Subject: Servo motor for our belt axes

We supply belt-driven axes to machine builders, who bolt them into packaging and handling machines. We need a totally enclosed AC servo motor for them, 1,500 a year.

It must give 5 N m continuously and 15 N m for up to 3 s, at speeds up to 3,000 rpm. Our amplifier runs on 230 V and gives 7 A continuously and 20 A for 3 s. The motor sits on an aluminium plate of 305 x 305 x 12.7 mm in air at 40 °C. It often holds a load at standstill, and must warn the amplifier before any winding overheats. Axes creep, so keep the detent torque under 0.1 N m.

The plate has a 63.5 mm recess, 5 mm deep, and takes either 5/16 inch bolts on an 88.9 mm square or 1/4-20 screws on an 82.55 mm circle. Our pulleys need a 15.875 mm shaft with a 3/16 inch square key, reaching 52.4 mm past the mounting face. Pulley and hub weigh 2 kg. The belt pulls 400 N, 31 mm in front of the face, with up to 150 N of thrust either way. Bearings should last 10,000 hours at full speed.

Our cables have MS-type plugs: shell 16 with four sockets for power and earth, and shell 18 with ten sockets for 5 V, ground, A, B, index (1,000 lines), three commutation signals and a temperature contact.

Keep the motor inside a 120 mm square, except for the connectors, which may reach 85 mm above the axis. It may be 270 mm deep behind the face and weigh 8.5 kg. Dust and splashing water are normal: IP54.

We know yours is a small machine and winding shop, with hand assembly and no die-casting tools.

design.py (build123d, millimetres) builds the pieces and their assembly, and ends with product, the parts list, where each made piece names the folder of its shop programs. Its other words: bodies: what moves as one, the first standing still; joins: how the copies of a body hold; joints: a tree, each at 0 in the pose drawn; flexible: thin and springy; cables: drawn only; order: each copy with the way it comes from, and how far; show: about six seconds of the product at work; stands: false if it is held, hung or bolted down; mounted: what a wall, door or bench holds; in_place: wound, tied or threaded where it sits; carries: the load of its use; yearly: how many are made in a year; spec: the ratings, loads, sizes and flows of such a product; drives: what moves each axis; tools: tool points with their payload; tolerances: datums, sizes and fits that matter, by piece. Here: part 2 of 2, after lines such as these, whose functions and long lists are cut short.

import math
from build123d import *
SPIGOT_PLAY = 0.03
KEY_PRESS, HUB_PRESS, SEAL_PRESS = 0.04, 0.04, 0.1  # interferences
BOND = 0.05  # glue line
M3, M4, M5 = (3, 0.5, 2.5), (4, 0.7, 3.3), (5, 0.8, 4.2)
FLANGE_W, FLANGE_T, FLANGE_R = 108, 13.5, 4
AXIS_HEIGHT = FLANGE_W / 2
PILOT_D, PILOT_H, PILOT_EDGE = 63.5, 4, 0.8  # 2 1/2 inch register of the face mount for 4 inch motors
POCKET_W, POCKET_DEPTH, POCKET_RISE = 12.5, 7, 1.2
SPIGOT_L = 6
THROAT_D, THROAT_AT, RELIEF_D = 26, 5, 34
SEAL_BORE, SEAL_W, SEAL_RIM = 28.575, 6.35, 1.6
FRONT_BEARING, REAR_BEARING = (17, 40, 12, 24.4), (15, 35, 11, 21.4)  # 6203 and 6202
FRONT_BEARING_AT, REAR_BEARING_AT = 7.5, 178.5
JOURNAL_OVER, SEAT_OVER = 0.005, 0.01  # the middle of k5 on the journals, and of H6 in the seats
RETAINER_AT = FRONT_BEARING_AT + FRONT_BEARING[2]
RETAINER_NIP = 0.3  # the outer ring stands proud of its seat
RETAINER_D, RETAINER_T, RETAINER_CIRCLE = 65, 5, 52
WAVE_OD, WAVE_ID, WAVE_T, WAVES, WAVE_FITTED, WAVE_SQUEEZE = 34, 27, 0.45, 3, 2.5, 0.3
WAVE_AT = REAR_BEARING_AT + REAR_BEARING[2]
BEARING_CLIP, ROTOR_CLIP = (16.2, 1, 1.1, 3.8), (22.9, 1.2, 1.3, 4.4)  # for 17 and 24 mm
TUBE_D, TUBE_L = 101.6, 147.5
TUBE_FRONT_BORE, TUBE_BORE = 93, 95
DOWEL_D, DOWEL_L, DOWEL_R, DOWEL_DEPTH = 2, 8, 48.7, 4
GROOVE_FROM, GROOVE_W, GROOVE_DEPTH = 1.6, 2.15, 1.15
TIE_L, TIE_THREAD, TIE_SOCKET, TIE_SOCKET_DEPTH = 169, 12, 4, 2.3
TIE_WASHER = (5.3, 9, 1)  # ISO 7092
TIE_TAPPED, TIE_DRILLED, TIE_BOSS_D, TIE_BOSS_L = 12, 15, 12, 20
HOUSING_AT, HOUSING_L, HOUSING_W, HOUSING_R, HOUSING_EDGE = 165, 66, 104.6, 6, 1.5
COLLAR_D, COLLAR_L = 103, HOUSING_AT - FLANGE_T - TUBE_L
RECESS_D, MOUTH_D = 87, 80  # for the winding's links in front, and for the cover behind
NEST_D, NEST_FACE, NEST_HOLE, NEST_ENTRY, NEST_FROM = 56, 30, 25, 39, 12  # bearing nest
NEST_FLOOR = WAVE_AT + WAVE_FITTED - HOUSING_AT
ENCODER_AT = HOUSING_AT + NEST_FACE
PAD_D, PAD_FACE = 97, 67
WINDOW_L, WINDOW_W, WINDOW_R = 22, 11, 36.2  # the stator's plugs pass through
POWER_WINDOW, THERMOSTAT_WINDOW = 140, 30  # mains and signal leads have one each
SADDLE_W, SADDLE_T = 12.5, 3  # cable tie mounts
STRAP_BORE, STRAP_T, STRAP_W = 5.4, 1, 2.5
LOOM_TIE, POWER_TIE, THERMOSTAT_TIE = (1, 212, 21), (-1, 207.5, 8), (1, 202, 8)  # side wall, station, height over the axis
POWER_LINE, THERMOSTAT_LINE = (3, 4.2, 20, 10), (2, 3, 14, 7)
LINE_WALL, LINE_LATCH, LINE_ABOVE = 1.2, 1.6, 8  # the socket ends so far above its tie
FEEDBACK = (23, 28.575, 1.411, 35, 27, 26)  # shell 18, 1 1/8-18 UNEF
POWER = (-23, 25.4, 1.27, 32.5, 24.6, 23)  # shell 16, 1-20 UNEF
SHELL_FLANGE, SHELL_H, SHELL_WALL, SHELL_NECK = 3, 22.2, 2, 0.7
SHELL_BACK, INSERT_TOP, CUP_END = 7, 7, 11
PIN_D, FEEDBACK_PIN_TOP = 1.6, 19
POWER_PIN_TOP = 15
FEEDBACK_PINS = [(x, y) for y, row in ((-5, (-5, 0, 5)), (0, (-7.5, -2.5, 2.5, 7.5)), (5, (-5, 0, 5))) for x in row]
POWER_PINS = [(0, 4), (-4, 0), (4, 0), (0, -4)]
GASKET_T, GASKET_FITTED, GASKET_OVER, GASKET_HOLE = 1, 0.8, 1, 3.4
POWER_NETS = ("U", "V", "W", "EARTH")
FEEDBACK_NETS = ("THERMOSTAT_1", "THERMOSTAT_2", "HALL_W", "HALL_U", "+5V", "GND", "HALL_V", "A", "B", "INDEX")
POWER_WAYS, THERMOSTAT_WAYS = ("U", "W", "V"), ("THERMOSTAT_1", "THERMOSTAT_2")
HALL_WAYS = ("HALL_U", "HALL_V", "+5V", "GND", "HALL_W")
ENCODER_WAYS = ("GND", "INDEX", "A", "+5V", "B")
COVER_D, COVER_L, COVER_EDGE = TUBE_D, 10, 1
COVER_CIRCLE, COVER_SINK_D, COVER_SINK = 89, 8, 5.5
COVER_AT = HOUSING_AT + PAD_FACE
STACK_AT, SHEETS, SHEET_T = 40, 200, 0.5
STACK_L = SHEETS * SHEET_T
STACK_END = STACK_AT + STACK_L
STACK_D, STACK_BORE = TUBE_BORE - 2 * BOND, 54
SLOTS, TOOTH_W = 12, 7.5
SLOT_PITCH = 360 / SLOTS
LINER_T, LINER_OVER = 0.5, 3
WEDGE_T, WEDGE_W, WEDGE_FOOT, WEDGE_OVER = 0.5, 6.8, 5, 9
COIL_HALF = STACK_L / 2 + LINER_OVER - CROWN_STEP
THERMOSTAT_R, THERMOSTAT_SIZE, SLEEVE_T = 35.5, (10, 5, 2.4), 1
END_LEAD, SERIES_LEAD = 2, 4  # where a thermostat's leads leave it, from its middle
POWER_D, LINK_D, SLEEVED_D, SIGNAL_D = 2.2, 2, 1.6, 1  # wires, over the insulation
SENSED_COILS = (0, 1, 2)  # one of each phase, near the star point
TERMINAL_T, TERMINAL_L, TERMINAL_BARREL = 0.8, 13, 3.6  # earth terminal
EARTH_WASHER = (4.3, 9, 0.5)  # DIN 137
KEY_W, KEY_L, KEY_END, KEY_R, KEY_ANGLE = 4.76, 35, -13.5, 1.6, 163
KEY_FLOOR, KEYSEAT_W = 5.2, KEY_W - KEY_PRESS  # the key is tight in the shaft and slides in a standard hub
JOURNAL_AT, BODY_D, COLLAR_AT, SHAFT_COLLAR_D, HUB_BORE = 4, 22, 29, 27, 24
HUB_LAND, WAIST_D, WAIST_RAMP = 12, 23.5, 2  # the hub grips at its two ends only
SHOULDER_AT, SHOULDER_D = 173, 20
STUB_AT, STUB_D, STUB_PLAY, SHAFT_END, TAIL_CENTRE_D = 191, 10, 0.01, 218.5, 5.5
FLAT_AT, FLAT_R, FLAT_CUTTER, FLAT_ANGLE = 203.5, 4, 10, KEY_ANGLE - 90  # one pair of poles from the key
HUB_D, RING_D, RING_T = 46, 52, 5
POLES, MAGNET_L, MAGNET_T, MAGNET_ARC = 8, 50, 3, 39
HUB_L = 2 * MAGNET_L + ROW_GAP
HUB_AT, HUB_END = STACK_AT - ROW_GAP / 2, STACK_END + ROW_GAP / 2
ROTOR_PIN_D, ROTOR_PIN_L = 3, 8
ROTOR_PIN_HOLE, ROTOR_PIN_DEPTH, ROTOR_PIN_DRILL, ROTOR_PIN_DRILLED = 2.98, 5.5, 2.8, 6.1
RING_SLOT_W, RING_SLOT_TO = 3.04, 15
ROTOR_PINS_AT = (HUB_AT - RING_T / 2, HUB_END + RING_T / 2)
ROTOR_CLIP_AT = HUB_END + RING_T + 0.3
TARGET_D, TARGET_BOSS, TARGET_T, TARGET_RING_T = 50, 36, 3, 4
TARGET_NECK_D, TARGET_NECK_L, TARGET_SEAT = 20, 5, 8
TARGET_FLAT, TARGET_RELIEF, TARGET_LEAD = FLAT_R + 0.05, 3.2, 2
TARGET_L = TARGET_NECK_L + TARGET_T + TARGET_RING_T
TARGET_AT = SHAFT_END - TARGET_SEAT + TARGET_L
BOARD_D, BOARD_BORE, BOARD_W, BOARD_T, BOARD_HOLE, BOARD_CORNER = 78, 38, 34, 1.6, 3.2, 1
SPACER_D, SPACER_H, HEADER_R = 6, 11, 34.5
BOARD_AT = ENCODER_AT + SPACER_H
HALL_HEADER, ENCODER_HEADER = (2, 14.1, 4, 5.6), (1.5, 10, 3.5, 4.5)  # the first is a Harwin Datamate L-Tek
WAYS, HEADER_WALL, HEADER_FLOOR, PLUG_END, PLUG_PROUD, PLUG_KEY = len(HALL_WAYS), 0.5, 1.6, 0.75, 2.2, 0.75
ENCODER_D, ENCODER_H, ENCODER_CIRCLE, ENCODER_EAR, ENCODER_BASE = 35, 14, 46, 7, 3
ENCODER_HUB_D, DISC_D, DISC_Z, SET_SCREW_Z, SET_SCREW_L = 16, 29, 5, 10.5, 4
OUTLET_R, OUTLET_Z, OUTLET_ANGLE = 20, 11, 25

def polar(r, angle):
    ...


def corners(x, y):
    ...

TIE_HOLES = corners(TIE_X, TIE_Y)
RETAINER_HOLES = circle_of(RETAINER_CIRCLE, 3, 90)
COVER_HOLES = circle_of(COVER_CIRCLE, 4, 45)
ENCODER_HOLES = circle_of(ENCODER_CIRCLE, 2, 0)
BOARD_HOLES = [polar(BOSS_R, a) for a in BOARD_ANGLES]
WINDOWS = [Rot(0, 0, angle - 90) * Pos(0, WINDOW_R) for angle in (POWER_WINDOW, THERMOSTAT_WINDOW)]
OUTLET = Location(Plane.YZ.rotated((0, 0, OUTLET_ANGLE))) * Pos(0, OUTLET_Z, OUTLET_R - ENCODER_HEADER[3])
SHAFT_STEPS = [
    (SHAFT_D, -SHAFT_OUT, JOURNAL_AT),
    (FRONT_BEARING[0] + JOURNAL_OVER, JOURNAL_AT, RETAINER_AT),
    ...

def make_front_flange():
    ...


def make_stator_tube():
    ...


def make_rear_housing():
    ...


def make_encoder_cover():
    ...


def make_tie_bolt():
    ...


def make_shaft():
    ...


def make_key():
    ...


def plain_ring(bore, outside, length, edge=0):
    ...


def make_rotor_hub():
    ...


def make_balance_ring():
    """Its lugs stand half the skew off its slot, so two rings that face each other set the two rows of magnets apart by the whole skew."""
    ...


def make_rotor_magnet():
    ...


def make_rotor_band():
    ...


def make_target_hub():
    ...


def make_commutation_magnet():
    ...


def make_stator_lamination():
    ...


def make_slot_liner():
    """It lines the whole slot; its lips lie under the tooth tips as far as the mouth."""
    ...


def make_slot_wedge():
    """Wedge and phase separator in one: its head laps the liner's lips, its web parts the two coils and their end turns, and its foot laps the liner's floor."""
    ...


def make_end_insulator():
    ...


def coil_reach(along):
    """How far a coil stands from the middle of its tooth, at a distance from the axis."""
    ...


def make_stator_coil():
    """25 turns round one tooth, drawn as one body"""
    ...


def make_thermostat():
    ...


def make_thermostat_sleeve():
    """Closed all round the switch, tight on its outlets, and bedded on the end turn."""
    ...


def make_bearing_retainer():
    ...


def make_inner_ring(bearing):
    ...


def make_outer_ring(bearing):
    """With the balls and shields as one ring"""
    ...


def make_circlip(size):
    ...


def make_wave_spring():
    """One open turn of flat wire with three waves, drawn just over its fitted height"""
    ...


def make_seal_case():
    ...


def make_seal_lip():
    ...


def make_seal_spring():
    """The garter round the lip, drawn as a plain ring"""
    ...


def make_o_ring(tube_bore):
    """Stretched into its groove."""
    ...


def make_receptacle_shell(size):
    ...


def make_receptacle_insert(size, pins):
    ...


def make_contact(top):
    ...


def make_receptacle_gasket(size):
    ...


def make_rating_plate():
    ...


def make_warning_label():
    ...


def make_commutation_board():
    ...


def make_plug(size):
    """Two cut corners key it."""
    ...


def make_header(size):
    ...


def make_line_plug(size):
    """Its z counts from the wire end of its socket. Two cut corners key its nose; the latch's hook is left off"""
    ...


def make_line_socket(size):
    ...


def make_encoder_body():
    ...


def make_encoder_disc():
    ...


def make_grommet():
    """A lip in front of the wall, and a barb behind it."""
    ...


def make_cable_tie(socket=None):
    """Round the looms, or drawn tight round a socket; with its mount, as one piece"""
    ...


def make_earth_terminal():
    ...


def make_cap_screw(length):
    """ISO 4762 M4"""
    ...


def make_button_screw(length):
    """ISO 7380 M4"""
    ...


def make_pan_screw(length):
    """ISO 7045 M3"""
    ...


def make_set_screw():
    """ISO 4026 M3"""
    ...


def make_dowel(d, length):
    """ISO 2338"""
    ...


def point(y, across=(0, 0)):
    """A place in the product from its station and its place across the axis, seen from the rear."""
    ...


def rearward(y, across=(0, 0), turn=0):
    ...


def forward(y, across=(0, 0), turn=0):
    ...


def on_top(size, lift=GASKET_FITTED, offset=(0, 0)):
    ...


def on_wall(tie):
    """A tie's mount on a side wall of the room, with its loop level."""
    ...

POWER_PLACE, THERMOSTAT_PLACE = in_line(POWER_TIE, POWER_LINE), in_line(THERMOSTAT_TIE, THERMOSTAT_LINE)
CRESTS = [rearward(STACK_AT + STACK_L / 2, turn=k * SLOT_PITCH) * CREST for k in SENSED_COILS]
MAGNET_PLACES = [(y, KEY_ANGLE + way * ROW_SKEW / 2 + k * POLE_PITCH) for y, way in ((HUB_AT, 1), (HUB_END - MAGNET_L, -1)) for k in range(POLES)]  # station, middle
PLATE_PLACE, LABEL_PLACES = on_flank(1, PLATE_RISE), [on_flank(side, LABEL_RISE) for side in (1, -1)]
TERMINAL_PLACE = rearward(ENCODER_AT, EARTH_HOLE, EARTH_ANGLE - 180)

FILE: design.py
HEADER_PLACE, OUTLET_PLACE = rearward(BOARD_AT + BOARD_T, (0, -HEADER_R)), rearward(ENCODER_AT) * OUTLET
ORING_FROM = GROOVE_FROM + GROOVE_W / 2
END_TURN_AT = STACK_AT + STACK_L / 2 + COIL_HALF

if __name__ == "__main__":
    lamination, liner, insulator, coil = make_stator_lamination(), make_slot_liner(), make_end_insulator(), make_stator_coil()
    tie_bolt, magnet, balance_ring = make_tie_bolt(), make_rotor_magnet(), make_balance_ring()
    power_contact, feedback_contact = make_contact(POWER_PIN_TOP), make_contact(FEEDBACK_PIN_TOP)
    wedge, thermostat, sleeve = make_slot_wedge(), make_thermostat(), make_thermostat_sleeve()
    grommet, rotor_pin, warning_label = make_grommet(), make_dowel(ROTOR_PIN_D, ROTOR_PIN_L), make_warning_label()
    tie_washer, spacer = plain_ring(*TIE_WASHER), plain_ring(BOARD_HOLE, SPACER_D, SPACER_H)
    button_12, cap_10, pan_8, pan_20 = make_button_screw(12), make_cap_screw(10), make_pan_screw(8), make_pan_screw(20)
    assembly = Compound(children=[
        rearward(0) * make_front_flange(),  # Front flange-1
        rearward(FLANGE_T) * make_stator_tube(),  # Stator tube-1
        rearward(HOUSING_AT) * make_rear_housing(),  # Rear housing-1
        rearward(COVER_AT) * make_encoder_cover(),  # Encoder cover-1
        *[forward(POCKET_DEPTH - TIE_WASHER[2], hole) * tie_bolt for hole in TIE_HOLES],  # Tie bolt
        *[forward(POCKET_DEPTH, hole) * tie_washer for hole in TIE_HOLES],  # Tie washer
        rearward(FLANGE_T - DOWEL_DEPTH, (0, -DOWEL_R)) * make_dowel(DOWEL_D, DOWEL_L),  # Dowel-1
        rearward(FLANGE_T + ORING_FROM) * make_o_ring(TUBE_FRONT_BORE),  # Front O-ring-1
        rearward(FLANGE_T + TUBE_L - ORING_FROM) * make_o_ring(TUBE_BORE),  # Rear O-ring-1
        PLATE_PLACE * make_rating_plate(),  # Rating plate-1
        *[place * warning_label for place in LABEL_PLACES],  # Warning label
        *[rearward(STACK_AT + k * SHEET_T) * lamination for k in range(SHEETS)],  # Stator lamination
        *[rearward(STACK_AT - LINER_OVER, turn=(k + 0.5) * SLOT_PITCH) * liner for k in range(SLOTS)],  # Slot liner
        *[rearward(STACK_AT - WEDGE_OVER, turn=(k + 0.5) * SLOT_PITCH) * wedge for k in range(SLOTS)],  # Slot wedge
        *[place * insulator for place in (forward(STACK_AT), rearward(STACK_END))],  # End insulator
        *[rearward(STACK_AT + STACK_L / 2, turn=k * SLOT_PITCH) * coil for k in range(SLOTS)],  # Stator coil
        *[place * thermostat for place in CRESTS],  # Thermostat
        *[place * sleeve for place in CRESTS],  # Thermostat sleeve
        rearward(0, turn=KEY_ANGLE) * make_shaft(),  # Shaft-1
        rearward(KEY_END, turn=KEY_ANGLE) * Pos(KEY_FLOOR, 0) * make_key(),  # Key-1
        rearward(HUB_AT) * make_rotor_hub(),  # Rotor hub-1
        *[rearward(y, turn=KEY_ANGLE) * Pos(HUB_BORE / 2 - ROTOR_PIN_DEPTH, 0) * Rot(0, 90, 0) * rotor_pin for y in ROTOR_PINS_AT],  # Rotor pin
        *[place * balance_ring for place in (rearward(HUB_AT - RING_T, turn=KEY_ANGLE), forward(HUB_END + RING_T, turn=180 - KEY_ANGLE))],  # Balance ring
        *[rearward(y, turn=middle - MAGNET_ARC / 2) * magnet for y, middle in MAGNET_PLACES],  # Rotor magnet
        rearward(HUB_AT) * make_rotor_band(),  # Rotor band-1
        rearward(ROTOR_CLIP_AT) * make_circlip(ROTOR_CLIP),  # Rotor circlip-1
        forward(TARGET_AT, turn=180 - FLAT_ANGLE) * make_target_hub(),  # Target hub-1
        forward(TARGET_AT - TARGET_NECK_L - TARGET_T) * make_commutation_magnet(),  # Commutation magnet-1
        rearward(TARGET_AT) * button_12,  # Target screw, thread lock-1
        rearward(FRONT_BEARING_AT) * make_inner_ring(FRONT_BEARING),  # Front bearing inner-1
        rearward(FRONT_BEARING_AT) * make_outer_ring(FRONT_BEARING),  # Front bearing outer-1
        rearward(REAR_BEARING_AT) * make_inner_ring(REAR_BEARING),  # Rear bearing inner-1
        rearward(REAR_BEARING_AT) * make_outer_ring(REAR_BEARING),  # Rear bearing outer-1
        rearward(RETAINER_AT) * make_bearing_retainer(),  # Bearing retainer-1
        *[rearward(RETAINER_AT + RETAINER_T, hole) * button_12 for hole in RETAINER_HOLES],  # Retainer screw, thread lock
        rearward(FRONT_BEARING_AT - BEARING_CLIP[1]) * make_circlip(BEARING_CLIP),  # Circlip-1
        rearward(WAVE_AT - WAVE_SQUEEZE) * make_wave_spring(),  # Wave spring-1
        rearward(-PILOT_H) * make_seal_case(),  # Shaft seal case-1
        rearward(-PILOT_H) * make_seal_lip(),  # Shaft seal lip-1
        rearward(-PILOT_H) * make_seal_spring(),  # Shaft seal garter-1
        on_top(POWER, 0) * make_receptacle_gasket(POWER),  # Power gasket-1
        on_top(POWER) * make_receptacle_shell(POWER),  # Power receptacle-1
        on_top(POWER) * make_receptacle_insert(POWER, POWER_PINS),  # Power insert-1
        *[on_top(POWER, offset=pin) * power_contact for pin in POWER_PINS],  # Power contact
        on_top(FEEDBACK, 0) * make_receptacle_gasket(FEEDBACK),  # Feedback gasket-1
        on_top(FEEDBACK) * make_receptacle_shell(FEEDBACK),  # Feedback receptacle-1
        on_top(FEEDBACK) * make_receptacle_insert(FEEDBACK, FEEDBACK_PINS),  # Feedback insert-1
        *[on_top(FEEDBACK, offset=pin) * feedback_contact for pin in FEEDBACK_PINS],  # Feedback contact
        *[on_top(size, GASKET_FITTED + SHELL_FLANGE, hole) * pan_8 for size in (POWER, FEEDBACK) for hole in corners(size[4] / 2, size[4] / 2)],  # Receptacle screw, thread lock
        rearward(BOARD_AT) * make_commutation_board(),  # Commutation board-1
        *[rearward(ENCODER_AT, hole) * spacer for hole in BOARD_HOLES],  # Board spacer
        *[rearward(BOARD_AT + BOARD_T, hole) * pan_20 for hole in BOARD_HOLES],  # Board screw, thread lock
        HEADER_PLACE * make_header(HALL_HEADER),  # Loom header-1
        HEADER_PLACE * make_plug(HALL_HEADER),  # Loom plug-1
        OUTLET_PLACE * make_plug(ENCODER_HEADER),  # Encoder plug-1
        POWER_PLACE * make_line_socket(POWER_LINE),  # Winding socket-1
        POWER_PLACE * make_line_plug(POWER_LINE),  # Winding plug-1
        THERMOSTAT_PLACE * make_line_socket(THERMOSTAT_LINE),  # Thermostat socket-1
        THERMOSTAT_PLACE * make_line_plug(THERMOSTAT_LINE),  # Thermostat plug-1
        TERMINAL_PLACE * make_earth_terminal(),  # Earth terminal-1
        TERMINAL_PLACE * Pos(0, 0, TERMINAL_T) * plain_ring(*EARTH_WASHER),  # Earth washer-1
        TERMINAL_PLACE * Pos(0, 0, TERMINAL_T + EARTH_WASHER[2]) * cap_10,  # Earth screw-1
        *[rearward(HOUSING_AT) * window * Rot(180, 0, 0) * grommet for window in WINDOWS],  # Grommet
        rearward(ENCODER_AT) * make_encoder_body(),  # Encoder body-1
        rearward(ENCODER_AT, turn=FLAT_ANGLE) * make_encoder_disc(),  # Encoder disc-1
        rearward(ENCODER_AT + SET_SCREW_Z, turn=FLAT_ANGLE) * Pos(FLAT_R + SET_SCREW_L, 0) * Rot(0, 90, 0) * make_set_screw(),  # Set screw-1
        *[rearward(ENCODER_AT + ENCODER_BASE, hole) * pan_8 for hole in ENCODER_HOLES],  # Encoder screw, thread lock
        on_wall(LOOM_TIE) * make_cable_tie(),  # Cable tie-1
        on_wall(POWER_TIE) * make_cable_tie(POWER_LINE),  # Wide cable tie-1
        on_wall(THERMOSTAT_TIE) * make_cable_tie(THERMOSTAT_LINE),  # Narrow cable tie-1
        rearward(COVER_AT - ORING_FROM) * make_o_ring(MOUTH_D),  # Cover O-ring-1
        *[rearward(COVER_AT + COVER_L - COVER_SINK, hole) * cap_10 for hole in COVER_HOLES],  # Cover screw, thread lock
    ])

FRONT, REAR, UP = [0, -1, 0], [0, 1, 0], [0, 0, 1]


def copies(name, count, first=1):
    return [f"{name}-{k}" for k in range(first, first + count)]


def outward(angle):
    x, y = polar(1, angle)
    return [-x, 0, y]


def wire(d, finish, leaves, places, arrives):
    """A smooth lead through these places, with the directions in which it leaves and arrives."""
    ways = [leaves, *[list((Vector(*b) - Vector(*a)).normalized()) for a, b in zip(places, places[2:])], arrives]
    return {"d": d, "finish": finish, "through": [["frame", list(p), way] for p, way in zip(places, ways)]}


def dressed(d, finish, places):
    """A lead in straight runs between these places, bent to a little over three diameters."""
    spots = [Vector(*p) for p in places]
    runs = [(b - a).normalized() for a, b in zip(spots, spots[1:])]
    through = [(spots[0], runs[0])]
    for corner, before, after in zip(spots[1:], runs, runs[1:]):
        tangent = 3.3 * d * math.tan(math.radians(before.get_angle(after) / 2))
        through += [(corner - before * tangent, before), (corner + after * tangent, after)]
    return {"d": d, "finish": finish, "through": [["frame", list(p), list(way)] for p, way in [*through, (spots[-1], runs[-1])]]}


def end_turn(r, coil_angle, side):
    """Where a wire leaves a rear end turn, on one flank or the other."""
    along, across = polar(r, LEAD_SKEW)
    return point(END_TURN_AT + math.sqrt(coil_reach(along) ** 2 - across ** 2) - 0.4, polar(r, coil_angle + side * LEAD_SKEW))


def cup(net, below=0):
    """The solder cup of the contact that carries this net."""
    size, nets, pins = (POWER, POWER_NETS, POWER_PINS) if net in POWER_NETS else (FEEDBACK, FEEDBACK_NETS, FEEDBACK_PINS)
    return list(on_top(size, GASKET_FITTED - CUP_END - below, pins[nets.index(net)]).position)


def way_across(ways, pitch, net):
    """Where a net lies along a plug's x, from its middle."""
    return (ways.index(net) - (len(ways) - 1) / 2) * pitch


def spot(place, x, y, z):
    return list((place * Pos(x, y, z)).position)


def link(r, start, end, arrives=-1):
    """From the finish of one coil over the end turns to the start of another, or to its finish at the star point."""
    first, last = start + LEAD_SKEW, end + arrives * LEAD_SKEW
    over = [point(LINK_AT - dip, polar(r, first + (last - first) * share)) for share, dip in (((0.2, LINK_DIP), (0.5, 0), (0.8, LINK_DIP)) if last - first > 45 else ((0.5, 0),))]
    return wire(LINK_D, "#d9c58b plastic", REAR, [end_turn(r, start, 1), *over, end_turn(r, end, arrives)], FRONT)


def stator_lead(d, finish, start, window, along, nested, place, size, across):
    """From the winding through a window, down the side wall and up into its plug; nested counts the leads from the outside of that loop."""
    through = [spot(rearward(y) * window, along, LEAD_R - WINDOW_R, 0) for y in (HOUSING_AT - 3, LOOP_AT + nested * (d + 0.8))]
    end = spot(place, across, 0, size[2] + size[3])
    low = end[2] - 3.5 * d - (size[0] - 1 - nested) * (d + 0.8)
    return dressed(d, finish, [start, *through, [end[0], through[1][1], low], [end[0], end[1], low], end])


def pigtail(d, finish, place, across, net):
    """From a socket up to the receptacle."""
    return dressed(d, finish, [spot(place, across, 0, 0), spot(place, across, 0, -5), cup(net, 5), cup(net)])


def loom_wire(finish, place, size, ways, net, past, in_tie):
    """From a header's plug, past these places and up through the tie, to the receptacle; in_tie is its angle in the loop."""
    across, top, (x, z) = way_across(ways, size[0], net), size[3] + PLUG_PROUD, polar((STRAP_BORE - SIGNAL_D) / 2, in_tie)
    tied = [spot(on_wall(LOOM_TIE), x, y, SADDLE_T + STRAP_BORE / 2 + z) for y in (-9, 6)]
    return dressed(SIGNAL_D, finish, [spot(place, across, 0, top), *[spot(place, across + dx, dy, top + 3.5) for dx, dy in [(0, 0), *past]], *tied, cup(net, 5), cup(net)])


LINK_AT, LINK_DIP, LEAD_R, LEAD_SKEW, LOOP_AT = 160.5, 1.5, 38.2, 9, 181
# First coil, track of the links, colour, and place along the window; the coil at 0 degrees belongs to U
PHASES = {"U": (180, 31, "red plastic", -7), "V": (120, 33.3, "white plastic", 7), "W": (150, 35.6, "black plastic", 0)}

coil_links = [link(r, first + 90 * k, first + 90 * (k + 1)) for first, r, _, _ in PHASES.values() for k in range(3)]
star_links = [link(PHASES[net][1], PHASES[net][0] - 90, PHASES["U"][0] - 90, 1) for net in "VW"]
phase_leads, thermostat_leads, pigtails = [], [], []
for nested, net in enumerate(POWER_WAYS):
    (first, _, colour, along), across = PHASES[net], way_across(POWER_WAYS, POWER_LINE[1], net)
    phase_leads.append(stator_lead(POWER_D, colour, end_turn(LEAD_R, first, 1 if first < POWER_WINDOW else -1), WINDOWS[0], along, nested, POWER_PLACE, POWER_LINE, across))
    pigtails.append(pigtail(POWER_D, colour, POWER_PLACE, across, net))
barrel = [spot(TERMINAL_PLACE, 0, TERMINAL_L + run, TERMINAL_BARREL / 2) for run in (0, 5)]
earth_lead = dressed(POWER_D, "green plastic", [*barrel, [*barrel[1][:2], AXIS_HEIGHT + POWER_TIE[2] + LINE_ABOVE], cup("EARTH", 5), cup("EARTH")])

# The three thermostats are in series
sleeve_side, sleeve_middle = THERMOSTAT_SIZE[1] / 2 + SLEEVE_T, THERMOSTAT_SIZE[2] / 2 + SLEEVE_T
for a, b in zip(CRESTS, CRESTS[1:]):
    thermostat_leads.append(dressed(SLEEVED_D, "yellow plastic", [spot(a, SERIES_LEAD, sleeve_side, sleeve_middle), spot(b, SERIES_LEAD, -sleeve_side, sleeve_middle)]))
for nested, (net, crest, side) in enumerate(zip(THERMOSTAT_WAYS[::-1], (CRESTS[0], CRESTS[-1]), (1, -1))):
    across = way_across(THERMOSTAT_WAYS, THERMOSTAT_LINE[1], net)
    start = spot(crest, END_LEAD, side * sleeve_side, sleeve_middle)
    thermostat_leads.append(stator_lead(SLEEVED_D, "yellow plastic", start, WINDOWS[1], 6 * side, nested, THERMOSTAT_PLACE, THERMOSTAT_LINE, across))
    pigtails.append(pigtail(SIGNAL_D, "yellow plastic", THERMOSTAT_PLACE, across, net))
hall_loom = [loom_wire("grey plastic", HEADER_PLACE, HALL_HEADER, HALL_WAYS, net, [polar(37, 30)], 72 - 36 * k) for k, net in enumerate(HALL_WAYS)]
encoder_loom = [loom_wire("blue plastic", OUTLET_PLACE, ENCODER_HEADER, ENCODER_WAYS, net, [], 252 - 36 * k) for k, net in enumerate(ENCODER_WAYS)]

sheets, coils, liners = copies("Stator lamination", SHEETS), copies("Stator coil", SLOTS), copies("Slot liner", SLOTS)
wedges, magnets = copies("Slot wedge", SLOTS), copies("Rotor magnet", len(MAGNET_PLACES))
thermostats, sleeves = copies("Thermostat", len(CRESTS)), copies("Thermostat sleeve", len(CRESTS))
ties = ["Cable tie-1", "Wide cable tie-1", "Narrow cable tie-1"]
BLACK, OLIVE = "#3a393b paint", "#8d937f paint"
SEAL = "rotary shaft seal 5/8 x 1-1/8 x 1/4 inch, FKM lip in a coated steel case"
POWER_UNIT = "connector receptacle MS3102E, shell 16, 4 pins, 500 V 13 A"  # lasting current; insert 16-9, of which two pins are thicker
FEEDBACK_UNIT = "connector receptacle MS3102E18-1P, 10 pins"  # its pins are set in three even rows
ENCODER = "optical kit encoder 35 mm, 1000 lines with index, 5 V 60 mA, 120 C grade, with its plug"
THERMOSTAT = "winding thermostat, opens at 140 C, sealed in a silicone sleeve, reinforced insulation 4 kV"
HALL_UNIT = "connector Harwin Datamate L-Tek, 5 ways, 125 C, header and plug"
WINDING_UNIT = "connector, 3 ways at 4.2 mm, 600 V 20 A, 125 C, keyed and latched, socket and plug"
THERMOSTAT_UNIT = "connector, 2 ways at 3 mm, 600 V 5 A, 125 C, keyed and latched, socket and plug"
TIE = {"bought": "cable tie 2.5 wide on a mount 12.5 x 12.5, heat-stabilised to 125 C", "material": "PA6", "finish": "black plastic", "grams": 0.6}


def put(names, way, travel):
    return {"put": [names] if isinstance(names, str) else names, "from": way, "travel": travel}


def band(d, z, size, **more):
    """The tolerance of a diameter at a station of its piece."""
    return {"at": [-d / 2, 0, z], "size": size, **more}


def spigot_bands(bore, root, way):
    """A spigot and the root of its O-ring groove."""
    d = bore - SPIGOT_PLAY
    return [band(d, root + way * GROOVE_FROM / 2, "h6"), band(d - 2 * GROOVE_DEPTH, root + way * ORING_FROM, "h9")]


product = {
    "name": "AC servo motor",
    "yearly": 1500,
    "pieces": {
        # The two castings are aged to T6 before they are machined
        "Front flange": {"folder": "front_flange", "material": "aluminium A356", "finish": "aluminium"},  # its cast edges are painted black
        "Stator tube": {"folder": "stator_tube", "material": "aluminium 6061-T6", "finish": BLACK},
        "Rear housing": {"folder": "rear_housing", "material": "aluminium A356", "finish": BLACK,
                         "threads": [{"male": False, "d": M5[0], "pitch": M5[1], "from": [x, y, 0], "to": [x, y, TIE_TAPPED]} for x, y in TIE_HOLES]},
        "Encoder cover": {"folder": "encoder_cover", "material": "aluminium 6061-T6", "finish": BLACK},
        "Tie bolt": {"folder": "tie_bolt", "material": "bolt steel 23MnB4", "finish": "blackened steel",
                     "threads": [{"male": True, "d": M5[0], "pitch": M5[1], "from": [0, 0, TIE_THREAD - TIE_L], "to": [0, 0, -TIE_L]}]},
        "Rating plate": {"folder": "rating_plate", "material": "aluminium 3003-H14", "finish": "white paint"},
        "Stator lamination": {"folder": "stator_lamination", "material": "electrical steel M400-50A", "finish": "steel"},
        "Slot liner": {"folder": "slot_liner", "material": "PPSU", "finish": "white plastic"},
        "Slot wedge": {"folder": "slot_wedge", "material": "PPSU", "finish": "white plastic"},
        "End insulator": {"folder": "end_insulator", "material": "PPS-GF40", "finish": "#e4dcc4 plastic"},
        "Shaft": {"folder": "shaft", "material": "steel C45", "finish": "steel"},
        "Rotor hub": {"folder": "rotor_hub", "material": "free-cutting steel 11SMnPb30", "finish": "steel"},
        "Balance ring": {"folder": "balance_ring", "material": "stainless steel 303", "finish": "stainless steel"},
        "Target hub": {"folder": "target_hub", "material": "free-cutting steel 11SMnPb30", "finish": "blackened steel"},
        "Bearing retainer": {"folder": "bearing_retainer", "material": "structural steel S355", "finish": "zinc steel"},
        "Power gasket": {"folder": "power_gasket", "material": "silicone", "finish": "black rubber"},
        "Feedback gasket": {"folder": "feedback_gasket", "material": "silicone", "finish": "black rubber"},
        "Commutation board": {"folder": "commutation_board", "material": "FR4", "finish": "green plastic"},
        "Stator coil": {"bought": "enamelled copper wire 2 x 0.8 mm, class H, 25 turns", "material": "copper", "finish": "copper", "grams": 58},  # only the wire is bought
        "Thermostat": {"bought": THERMOSTAT, "finish": "tin", "grams": 0.6},
        "Thermostat sleeve": {"bought": THERMOSTAT, "material": "silicone", "finish": "#b5533c plastic", "grams": 0.3},
        "Rotor magnet": {"bought": "arc magnet NdFeB N35SH, R26 x R23 x 50, 39 degrees", "finish": "nickel", "grams": 19},
        "Rotor band": {"bought": "resin glass banding tape 0.2 mm, two layers", "finish": "#c9b978 plastic", "grams": 12},
        "Commutation magnet": {"bought": "ferrite ring magnet 50 x 36 x 4, 8 poles on its face", "finish": "dark grey plastic", "grams": 18},
        "Key": {"bought": "parallel key 3/16 x 3/16 x 1-3/8 inch, ANSI B17.1 keystock", "material": "steel C45", "finish": "zinc steel", "grams": 6},
        "Front bearing inner": {"bought": "ball bearing 6203-2Z C3", "material": "bearing steel 100Cr6", "finish": "steel", "grams": 18},
        "Front bearing outer": {"bought": "ball bearing 6203-2Z C3", "material": "bearing steel 100Cr6", "finish": "steel", "grams": 47},
        "Rear bearing inner": {"bought": "ball bearing 6202-2Z C3", "material": "bearing steel 100Cr6", "finish": "steel", "grams": 13},
        "Rear bearing outer": {"bought": "ball bearing 6202-2Z C3", "material": "bearing steel 100Cr6", "finish": "steel", "grams": 32},
        "Circlip": {"bought": "circlip DIN 471 17 x 1", "material": "spring steel", "finish": "blackened steel", "grams": 1, "flexible": True},
        "Rotor circlip": {"bought": "circlip DIN 471 24 x 1.2", "material": "spring steel", "finish": "blackened steel", "grams": 1.8, "flexible": True},
        "Wave spring": {"bought": "wave spring washer 34 x 27 x 0.45, 3.8 free, 80 N at 2.5", "material": "spring steel", "finish": "blackened steel", "grams": 1.1, "flexible": True},
        "Shaft seal case": {"bought": SEAL, "material": "steel DC01", "finish": "#3f948c paint", "grams": 4},
        "Shaft seal lip": {"bought": SEAL, "material": "rubber FKM", "finish": "black rubber", "grams": 2},
        "Shaft seal garter": {"bought": SEAL, "material": "stainless steel 304", "finish": "stainless steel", "grams": 0.3},
        "Front O-ring": {"bought": "O-ring FKM 90 x 1.5", "material": "rubber FKM", "finish": "black rubber", "grams": 1},
        "Rear O-ring": {"bought": "O-ring FKM 92 x 1.5", "material": "rubber FKM", "finish": "black rubber", "grams": 1},
        "Cover O-ring": {"bought": "O-ring FKM 77 x 1.5", "material": "rubber FKM", "finish": "black rubber", "grams": 1},
        "Power receptacle": {"bought": POWER_UNIT, "material": "aluminium 6061-T6", "finish": OLIVE, "grams": 14},
        "Power insert": {"bought": POWER_UNIT, "finish": "black plastic", "grams": 7},
        "Power contact": {"bought": POWER_UNIT, "material": "brass C360", "finish": "silver", "grams": 0.6},
        "Feedback receptacle": {"bought": FEEDBACK_UNIT, "material": "aluminium 6061-T6", "finish": OLIVE, "grams": 16},
        "Feedback insert": {"bought": FEEDBACK_UNIT, "finish": "black plastic", "grams": 9},
        "Feedback contact": {"bought": FEEDBACK_UNIT, "material": "brass C360", "finish": "silver", "grams": 0.6},
        "Loom header": {"bought": HALL_UNIT, "finish": "black plastic", "grams": 0.5},
        "Loom plug": {"bought": HALL_UNIT, "finish": "black plastic", "grams": 0.4},
        "Winding socket": {"bought": WINDING_UNIT, "finish": "white plastic", "grams": 2},
        "Winding plug": {"bought": WINDING_UNIT, "finish": "white plastic", "grams": 1.6},
        "Thermostat socket": {"bought": THERMOSTAT_UNIT, "finish": "black plastic", "grams": 0.6},
        "Thermostat plug": {"bought": THERMOSTAT_UNIT, "finish": "black plastic", "grams": 0.4},
        "Board spacer": {"bought": "solder-on spacer 6 x 3.2 x 11, tinned", "material": "brass C360", "finish": "tin", "grams": 1.9},
        "Earth terminal": {"bought": "crimp ring terminal M4, 1.5 mm2", "material": "copper", "finish": "tin", "grams": 1},
        "Grommet": {"bought": "oval grommet for a slot 22 x 11", "material": "silicone", "finish": "black rubber", "grams": 0.7},
        "Warning label": {"bought": "self-adhesive polyester label, hot surface, ISO 7010 W017, side 30, 150 C", "finish": "yellow plastic", "grams": 0.1},
        "Cable tie": TIE,
        "Wide cable tie": TIE,
        "Narrow cable tie": TIE,
        "Encoder body": {"bought": ENCODER, "finish": "black plastic", "grams": 18},
        "Encoder plug": {"bought": ENCODER, "finish": "white plastic", "grams": 0.1},
        "Encoder disc": {"bought": ENCODER, "material": "aluminium 6061-T6", "finish": "aluminium", "grams": 6,
                         "threads": [{"male": False, "d": M3[0], "pitch": M3[1], "from": [ENCODER_HUB_D / 2, 0, SET_SCREW_Z], "to": [STUB_D / 2, 0, SET_SCREW_Z]}]},
        "Dowel": {"bought": "ISO2338 2x8"},  # shut in between two blind holes
        "Rotor pin": {"bought": "ISO2338 3x8"},
        "Tie washer": {"bought": "washer ISO 7092 5.3 x 9 x 1, 300 HV", "material": "steel C45", "finish": "blackened steel", "grams": 0.3},
        "Earth washer": {"bought": "DIN137 M4"},  # a spring washer, pressed flat
        "Earth screw": {"bought": "ISO4762 M4x10"},
        # The thread lock is a dry patch, which is safe beside plastics
        "Retainer screw, thread lock": {"bought": "ISO7380 M4x12"},
        "Target screw, thread lock": {"bought": "ISO7380 M4x12"},
        "Cover screw, thread lock": {"bought": "ISO4762 M4x10"},
        "Receptacle screw, thread lock": {"bought": "ISO7045 M3x8", "finish": "blackened steel"},
        "Board screw, thread lock": {"bought": "ISO7045 M3x20"},
        "Encoder screw, thread lock": {"bought": "ISO7045 M3x8"},
        "Set screw": {"bought": "ISO4026 M3x4"},
    },
    "bodies": {
        "frame": ["Front flange-1"],
        "rotor": ["Shaft-1", "Key-1", "Rotor hub-1", *copies("Rotor pin", 2), *copies("Balance ring", 2), *magnets, "Rotor band-1", "Target hub-1", "Commutation magnet-1",
                  "Front bearing inner-1", "Rear bearing inner-1", "Circlip-1", "Rotor circlip-1", "Encoder disc-1", "Set screw-1", "Target screw, thread lock-1"],
    },
    "joins": [
        # Cured at 130 C, so that the tube shrinks on to the stack and never pulls at the bond
        *[[sheet, "Stator tube-1", "glue"] for sheet in sheets],
        *[[a, b, "glue"] for a, b in zip(["End insulator-1", *sheets], [*sheets, "End insulator-2"])],
        # Baked varnish, which also bonds the liners to the stack and each coil to both its liners
        *[[coil_copy, liner_copy, "glue"] for coil_copy, liner_copy in zip(coils, liners)],
        *[[wedge_copy, liner_copy, "glue"] for wedge_copy, liner_copy in zip(wedges, liners)],
        *[[name, coils[k], "glue"] for name, k in zip(sleeves, SENSED_COILS)],
        *[[name, "Shaft-1", "press"] for name in ("Rotor hub-1", *copies("Rotor pin", 2), *copies("Balance ring", 2), "Front bearing inner-1", "Rear bearing inner-1")],
        ["Key-1", "Shaft-1", "press"],  # tapped in; in use the pulley's hub keeps it there
        *[[name, other, "glue"] for name in magnets for other in ("Rotor hub-1", "Rotor band-1")],
        ["Commutation magnet-1", "Target hub-1", "glue"],
        *[[name, "Shaft-1", "snap"] for name in ("Circlip-1", "Rotor circlip-1")],
        ["Shaft seal case-1", "Front flange-1", "press"],
        *[[name, "Commutation board-1", "solder"] for name in ("Loom header-1", *copies("Board spacer", 2))],
        *[[name, "Rear housing-1", "glue"] for name in ("Rating plate-1", *copies("Warning label", len(LABEL_PLACES)), *ties)],
        ["Wide cable tie-1", "Winding socket-1", "tie"],
        ["Narrow cable tie-1", "Thermostat socket-1", "tie"],
    ],
    "joints": [{"name": "shaft", "type": "hinge", "on": "frame", "moves": "rotor", "at": point(FLANGE_T), "axis": REAR}],
    # The rated torque holds on an aluminium plate of 305 x 305 x 12.7 in air of 40 C
    "drives": [{"joint": "shaft", "by": ["Stator coil-1", "Rotor magnet-1"], "rated": 5, "peak": 15, "speed": 18000, "brake": False}],
    "tools": [{"on": "Shaft-1", "at": point(KEY_END - KEY_L / 2), "payload_kg": 2}],  # a pulley or coupling
    # Power: three phases from the amplifier, which has the fuses and the current limit, 230 V, 6 A rated and 18 A for 3 s, through the power
    #   receptacle, the winding's plug and three 1.5 mm2 leads to four coils in series in each phase, which meet in a star; the links lie in
    #   glass sleeving. The fourth pin earths the housing.
    # Signals: 5 V, 0.1 A from the amplifier, through the feedback receptacle and two five-wire looms, which share the two supply pins:
    #   one to the commutation board (5 V, ground, Hall U, V, W) and one to the encoder (5 V, ground, A, B, index).
    #   Hall U is in phase with the back voltage from U to V.
    # Thermostats: one on each phase, in series, through their own window and plug to the feedback receptacle; the amplifier cuts the drive when
    #   one opens. As far as the plug their leads are 600 V PTFE wire in glass sleeving, which parts them doubly from the winding.
    "cables": [*phase_leads, *coil_links, *star_links, earth_lead, *thermostat_leads, *pigtails, *hall_loom, *encoder_loom],  # wires that lie over each other in a bundle are drawn crossing
    "order": [
        {"put": ["Front flange-1"]},
        put("Dowel-1", REAR, 15),
        put(["Front bearing outer-1", "Front bearing inner-1"], REAR, 20),
        put("Bearing retainer-1", REAR, 10),
        put(copies("Retainer screw, thread lock", 3), REAR, 15),  # 1.5 N m
        put("Front O-ring-1", REAR, 20),
        {"group": "rotor", "steps": [
            {"put": ["Shaft-1"]},
            put("Rotor pin-1", outward(KEY_ANGLE), 10),
            put("Balance ring-1", REAR, 220),
            put("Rotor hub-1", REAR, 220),
            put("Rotor pin-2", outward(KEY_ANGLE), 20),
            put("Balance ring-2", REAR, 120),
            put("Rotor circlip-1", REAR, 110),
            # North and south by turns; each lies between two lugs and against its ring, and no press follows on them
            *[put(name, outward(middle), 10) for name, (_, middle) in zip(magnets, MAGNET_PLACES)],
            {"put": ["Rotor band-1"], "in_place": "wound"},
            put(["Rear bearing inner-1", "Rear bearing outer-1"], REAR, 45)]},
        put("@rotor", REAR, 90),  # a sleeve through the seal bore backs the inner ring
        put("Circlip-1", FRONT, 65),
        {"group": "stator", "steps": [
            {"put": ["End insulator-1"]},
            *[put(sheet, REAR, 2) for sheet in sheets],
            put("End insulator-2", REAR, 5),
            put(liners, REAR, 115),
            {"put": coils[0::2], "in_place": "wound"},
            {"put": coils[1::2], "in_place": "wound"},
            put(wedges, REAR, 130),
            *[put([switch, sleeve_copy], REAR, 10) for switch, sleeve_copy in zip(thermostats, sleeves)],
            put("Stator tube-1", FRONT, 145)]},  # on a mandrel that clocks the stack's slots to the tube's dowel hole
        put("@stator", REAR, 240),
        {"group": "end bell", "steps": [
            {"put": ["Rear housing-1"]},
            put(copies("Grommet", len(WINDOWS)), FRONT, 20),
            put("Wave spring-1", FRONT, 40),
            put("Rear O-ring-1", FRONT, 10),
            *[{"put": [name], "path": [[18 * side, 0, 0], [0, 40, 0]]} for name, (side, _, _) in zip(ties, (LOOM_TIE, POWER_TIE, THERMOSTAT_TIE))]]},
        put("@end bell", REAR, 70),  # the stator's two plugs go through the windows first; a fixture on their flat tops squares housing and flange
        put(copies("Tie washer", 4), FRONT, 15),
        put(copies("Tie bolt", 4), FRONT, 230),  # crosswise, 3 N m
        put(["Encoder body-1", "Encoder disc-1"], REAR, 40),
        put(copies("Encoder screw, thread lock", 2), REAR, 45),
        put("Set screw-1", outward(FLAT_ANGLE), 60),  # through the feedback receptacle's hole
        {"group": "board", "steps": [
            {"put": ["Commutation board-1"]},
            put(copies("Board spacer", 2), FRONT, 5),
            put("Loom header-1", REAR, 10)]},
        put("@board", REAR, 40),
        put(copies("Board screw, thread lock", 2), REAR, 50),
        put(["Power gasket-1", "Feedback gasket-1"], UP, 10),
        # The receptacles come wired; their sockets, plugs and earth terminal go in ahead of them through their holes
        {"put": ["Winding socket-1"], "path": [[0, 0, 15], [-15, 0, 0], [0, 0, 45]]},
        {"put": ["Thermostat socket-1"], "path": [[0, 0, 15], [16, 4, 0], [0, 0, 45]]},
        put(["Power receptacle-1", "Power insert-1", *copies("Power contact", len(POWER_PINS))], UP, 20),

        put(["Feedback receptacle-1", "Feedback insert-1", *copies("Feedback contact", len(FEEDBACK_PINS))], UP, 20),
        put(copies("Receptacle screw, thread lock", 8), UP, 35),
        put("Earth terminal-1", REAR, 40),
        put("Earth washer-1", REAR, 40),
        put("Earth screw-1", REAR, 50),
        {"put": ["Winding plug-1"], "path": [[0, 0, -11], [-14, 0, 0], [0, 35, 0]]},
        {"put": ["Thermostat plug-1"], "path": [[0, 0, -8], [12, 0, 0], [0, 40, 0]]},
        {"put": ["Encoder plug-1"], "path": [[6 * part for part in outward(OUTLET_ANGLE)], [0, 30, 0]]},
        put("Loom plug-1", REAR, 25),
        {"group": "target", "steps": [
            {"put": ["Target hub-1"]},
            put("Commutation magnet-1", FRONT, 10)]},  # bonded, then magnetised on an arbor that takes the seat: north in line with its flat
        put("@target", REAR, 25),
        put("Target screw, thread lock-1", REAR, 30),  # 2 N m
        {"group": "cover", "steps": [
            {"put": ["Encoder cover-1"]},
            put("Cover O-ring-1", FRONT, 10)]},
        put("@cover", REAR, 15),
        put(copies("Cover screw, thread lock", len(COVER_HOLES)), REAR, 20),
        put(["Shaft seal case-1", "Shaft seal lip-1", "Shaft seal garter-1"], FRONT, 60),
        put("Key-1", outward(KEY_ANGLE), 10),
        put("Rating plate-1", [1, 0, 0], 10),
        put("Warning label-1", [1, 0, 0], 10),
        put("Warning label-2", [-1, 0, 0], 10),
    ],
    "show": [{"move": {"shaft": 90}, "seconds": 0.8}, {"move": {"shaft": 180}, "seconds": 0.8}, {"move": {"shaft": -90}, "seconds": 1.4},
             {"move": {"shaft": 1080}, "seconds": 3, "steady": True}],
    "carries": [{"on": ["Shaft-1"], "newtons": 400}],
    "stands": False,
    "mounted": ["Front flange-1"],
    "tolerances": {
        "Front flange": {"general": "ISO 2768-mK", "datums": [[PILOT_D / 2 + 10, 0, 0], [PILOT_D / 2, 0, -PILOT_H / 2]], "features": [
            band(FRONT_BEARING[1] + SEAT_OVER, FLANGE_T, "JS6", position=0.04, ra=0.8), band(PILOT_D, -PILOT_H / 2, "h7"), band(SEAL_BORE, 0, "JS7"),
            *spigot_bands(TUBE_FRONT_BORE, FLANGE_T, 1), {"at": [RELIEF_D / 2 + 1, 0, FRONT_BEARING_AT], "place": 0.05},
            {"at": [DOWEL_R, 0, FLANGE_T], "place": 0.05}, {"at": [RETAINER_D / 2, 0, RETAINER_AT - RETAINER_NIP], "place": 0.05}]},
        "Stator tube": {"general": "ISO 2768-mK", "datums": [[DOWEL_R, 0, 0], [TUBE_FRONT_BORE / 2, 0, SPIGOT_L]], "features": [
            band(TUBE_FRONT_BORE, SPIGOT_L, "H7"), band(TUBE_BORE, TUBE_L - SPIGOT_L, "H7", position=0.04), {"at": [DOWEL_R, 0, TUBE_L], "place": 0.1}]},
        "Rear housing": {"general": "ISO 2768-mK", "datums": [[DOWEL_R, 0, -COLLAR_L], [(TUBE_BORE - SPIGOT_PLAY) / 2, 0, -COLLAR_L - GROOVE_FROM / 2]], "features": [
            band(REAR_BEARING[1] + SEAT_OVER, (NEST_FROM + NEST_FLOOR) / 2, "JS6", position=0.03, ra=0.8), *spigot_bands(TUBE_BORE, -COLLAR_L, -1),
            band(MOUTH_D, PAD_FACE - SPIGOT_L / 2, "H7"), {"at": [WAVE_ID / 2, 0, NEST_FLOOR], "place": 0.1}]},
        "Encoder cover": {"general": "ISO 2768-mK", "features": spigot_bands(MOUTH_D, 0, -1)},
        "Stator lamination": {"general": "ISO 2768-fK", "features": [band(STACK_D, SHEET_T / 2, [-0.1, 0]), band(STACK_BORE, SHEET_T / 2, [0, 0.1])]},
        "Shaft": {"general": "ISO 2768-mK", "datums": [[BODY_D / 2 - 1.5, 0, RETAINER_AT], [-SHAFT_STEPS[1][0] / 2, 0, FLANGE_T]], "features": [
            *[band(SHAFT_STEPS[k][0], SHAFT_STEPS[k][1] + 10, size, ra=0.4) for k, size in ((0, "h6"), (1, "js5"), (4, "js5"), (7, "js5"), (8, "h6"))],
            band(HUB_BORE + HUB_PRESS, HUB_END - HUB_LAND / 2, "js5", ra=0.4),
            # These places set the keyseat's symmetry; both flanks are finished in one pass, and the width between them is gauged to JS9
            *[{"at": [KEY_FLOOR + 1, side * KEYSEAT_W / 2, KEY_END - KEY_L / 2], "place": 0.025} for side in (1, -1)],
            *[{"at": [HUB_BORE / 2 - ROTOR_PIN_DEPTH / 2, 0, z], "size": "H7"} for z in ROTOR_PINS_AT],
            {"at": [0, -FLAT_R, SHAFT_END - TARGET_SEAT], "place": 0.025}, {"at": [SHOULDER_D / 2 - 1, 0, REAR_BEARING_AT], "place": 0.1}]},
        "Rotor hub": {"general": "ISO 2768-mK", "features": [band(HUB_BORE, HUB_L / 2, "JS7"), band(HUB_D, HUB_L / 2, "h8"), {"at": [HUB_D / 2 - 2, 0, HUB_L], "place": 0.1}]},
        "Balance ring": {"general": "ISO 2768-fK", "features": [
            band(HUB_BORE, RING_T / 2, "JS7"), *[{"at": [RING_SLOT_TO - 1, side * RING_SLOT_W / 2, RING_T / 2], "place": 0.015} for side in (1, -1)]]},
        "Target hub": {"general": "ISO 2768-mK", "datums": [[TARGET_D / 2 - 2, 0, TARGET_L - TARGET_RING_T], [-STUB_D / 2, 0, TARGET_L - TARGET_SEAT / 2]], "features": [
            band(STUB_D, TARGET_L - TARGET_SEAT / 2, "H8"), band(TARGET_BOSS - 2 * BOND, TARGET_L - TARGET_RING_T / 2, "h9"),
            {"at": [TARGET_FLAT, 0, TARGET_L - TARGET_SEAT / 2], "place": 0.02}]},
    },
    "spec": {
        "grams": 7500,
        "volts": 230, "watts": 1750, "rpm": 3000, "ip": 54,  # the winding's supply; board and encoder have their own 5 V
        "ambient": 110,  # the air round the board at the greatest loss that the rated power leaves
        "loads": [{"joint": "shaft", "newton_metres": 15}],
        "mates": [["Front flange-1", "holes 88.9"]],
    },
}
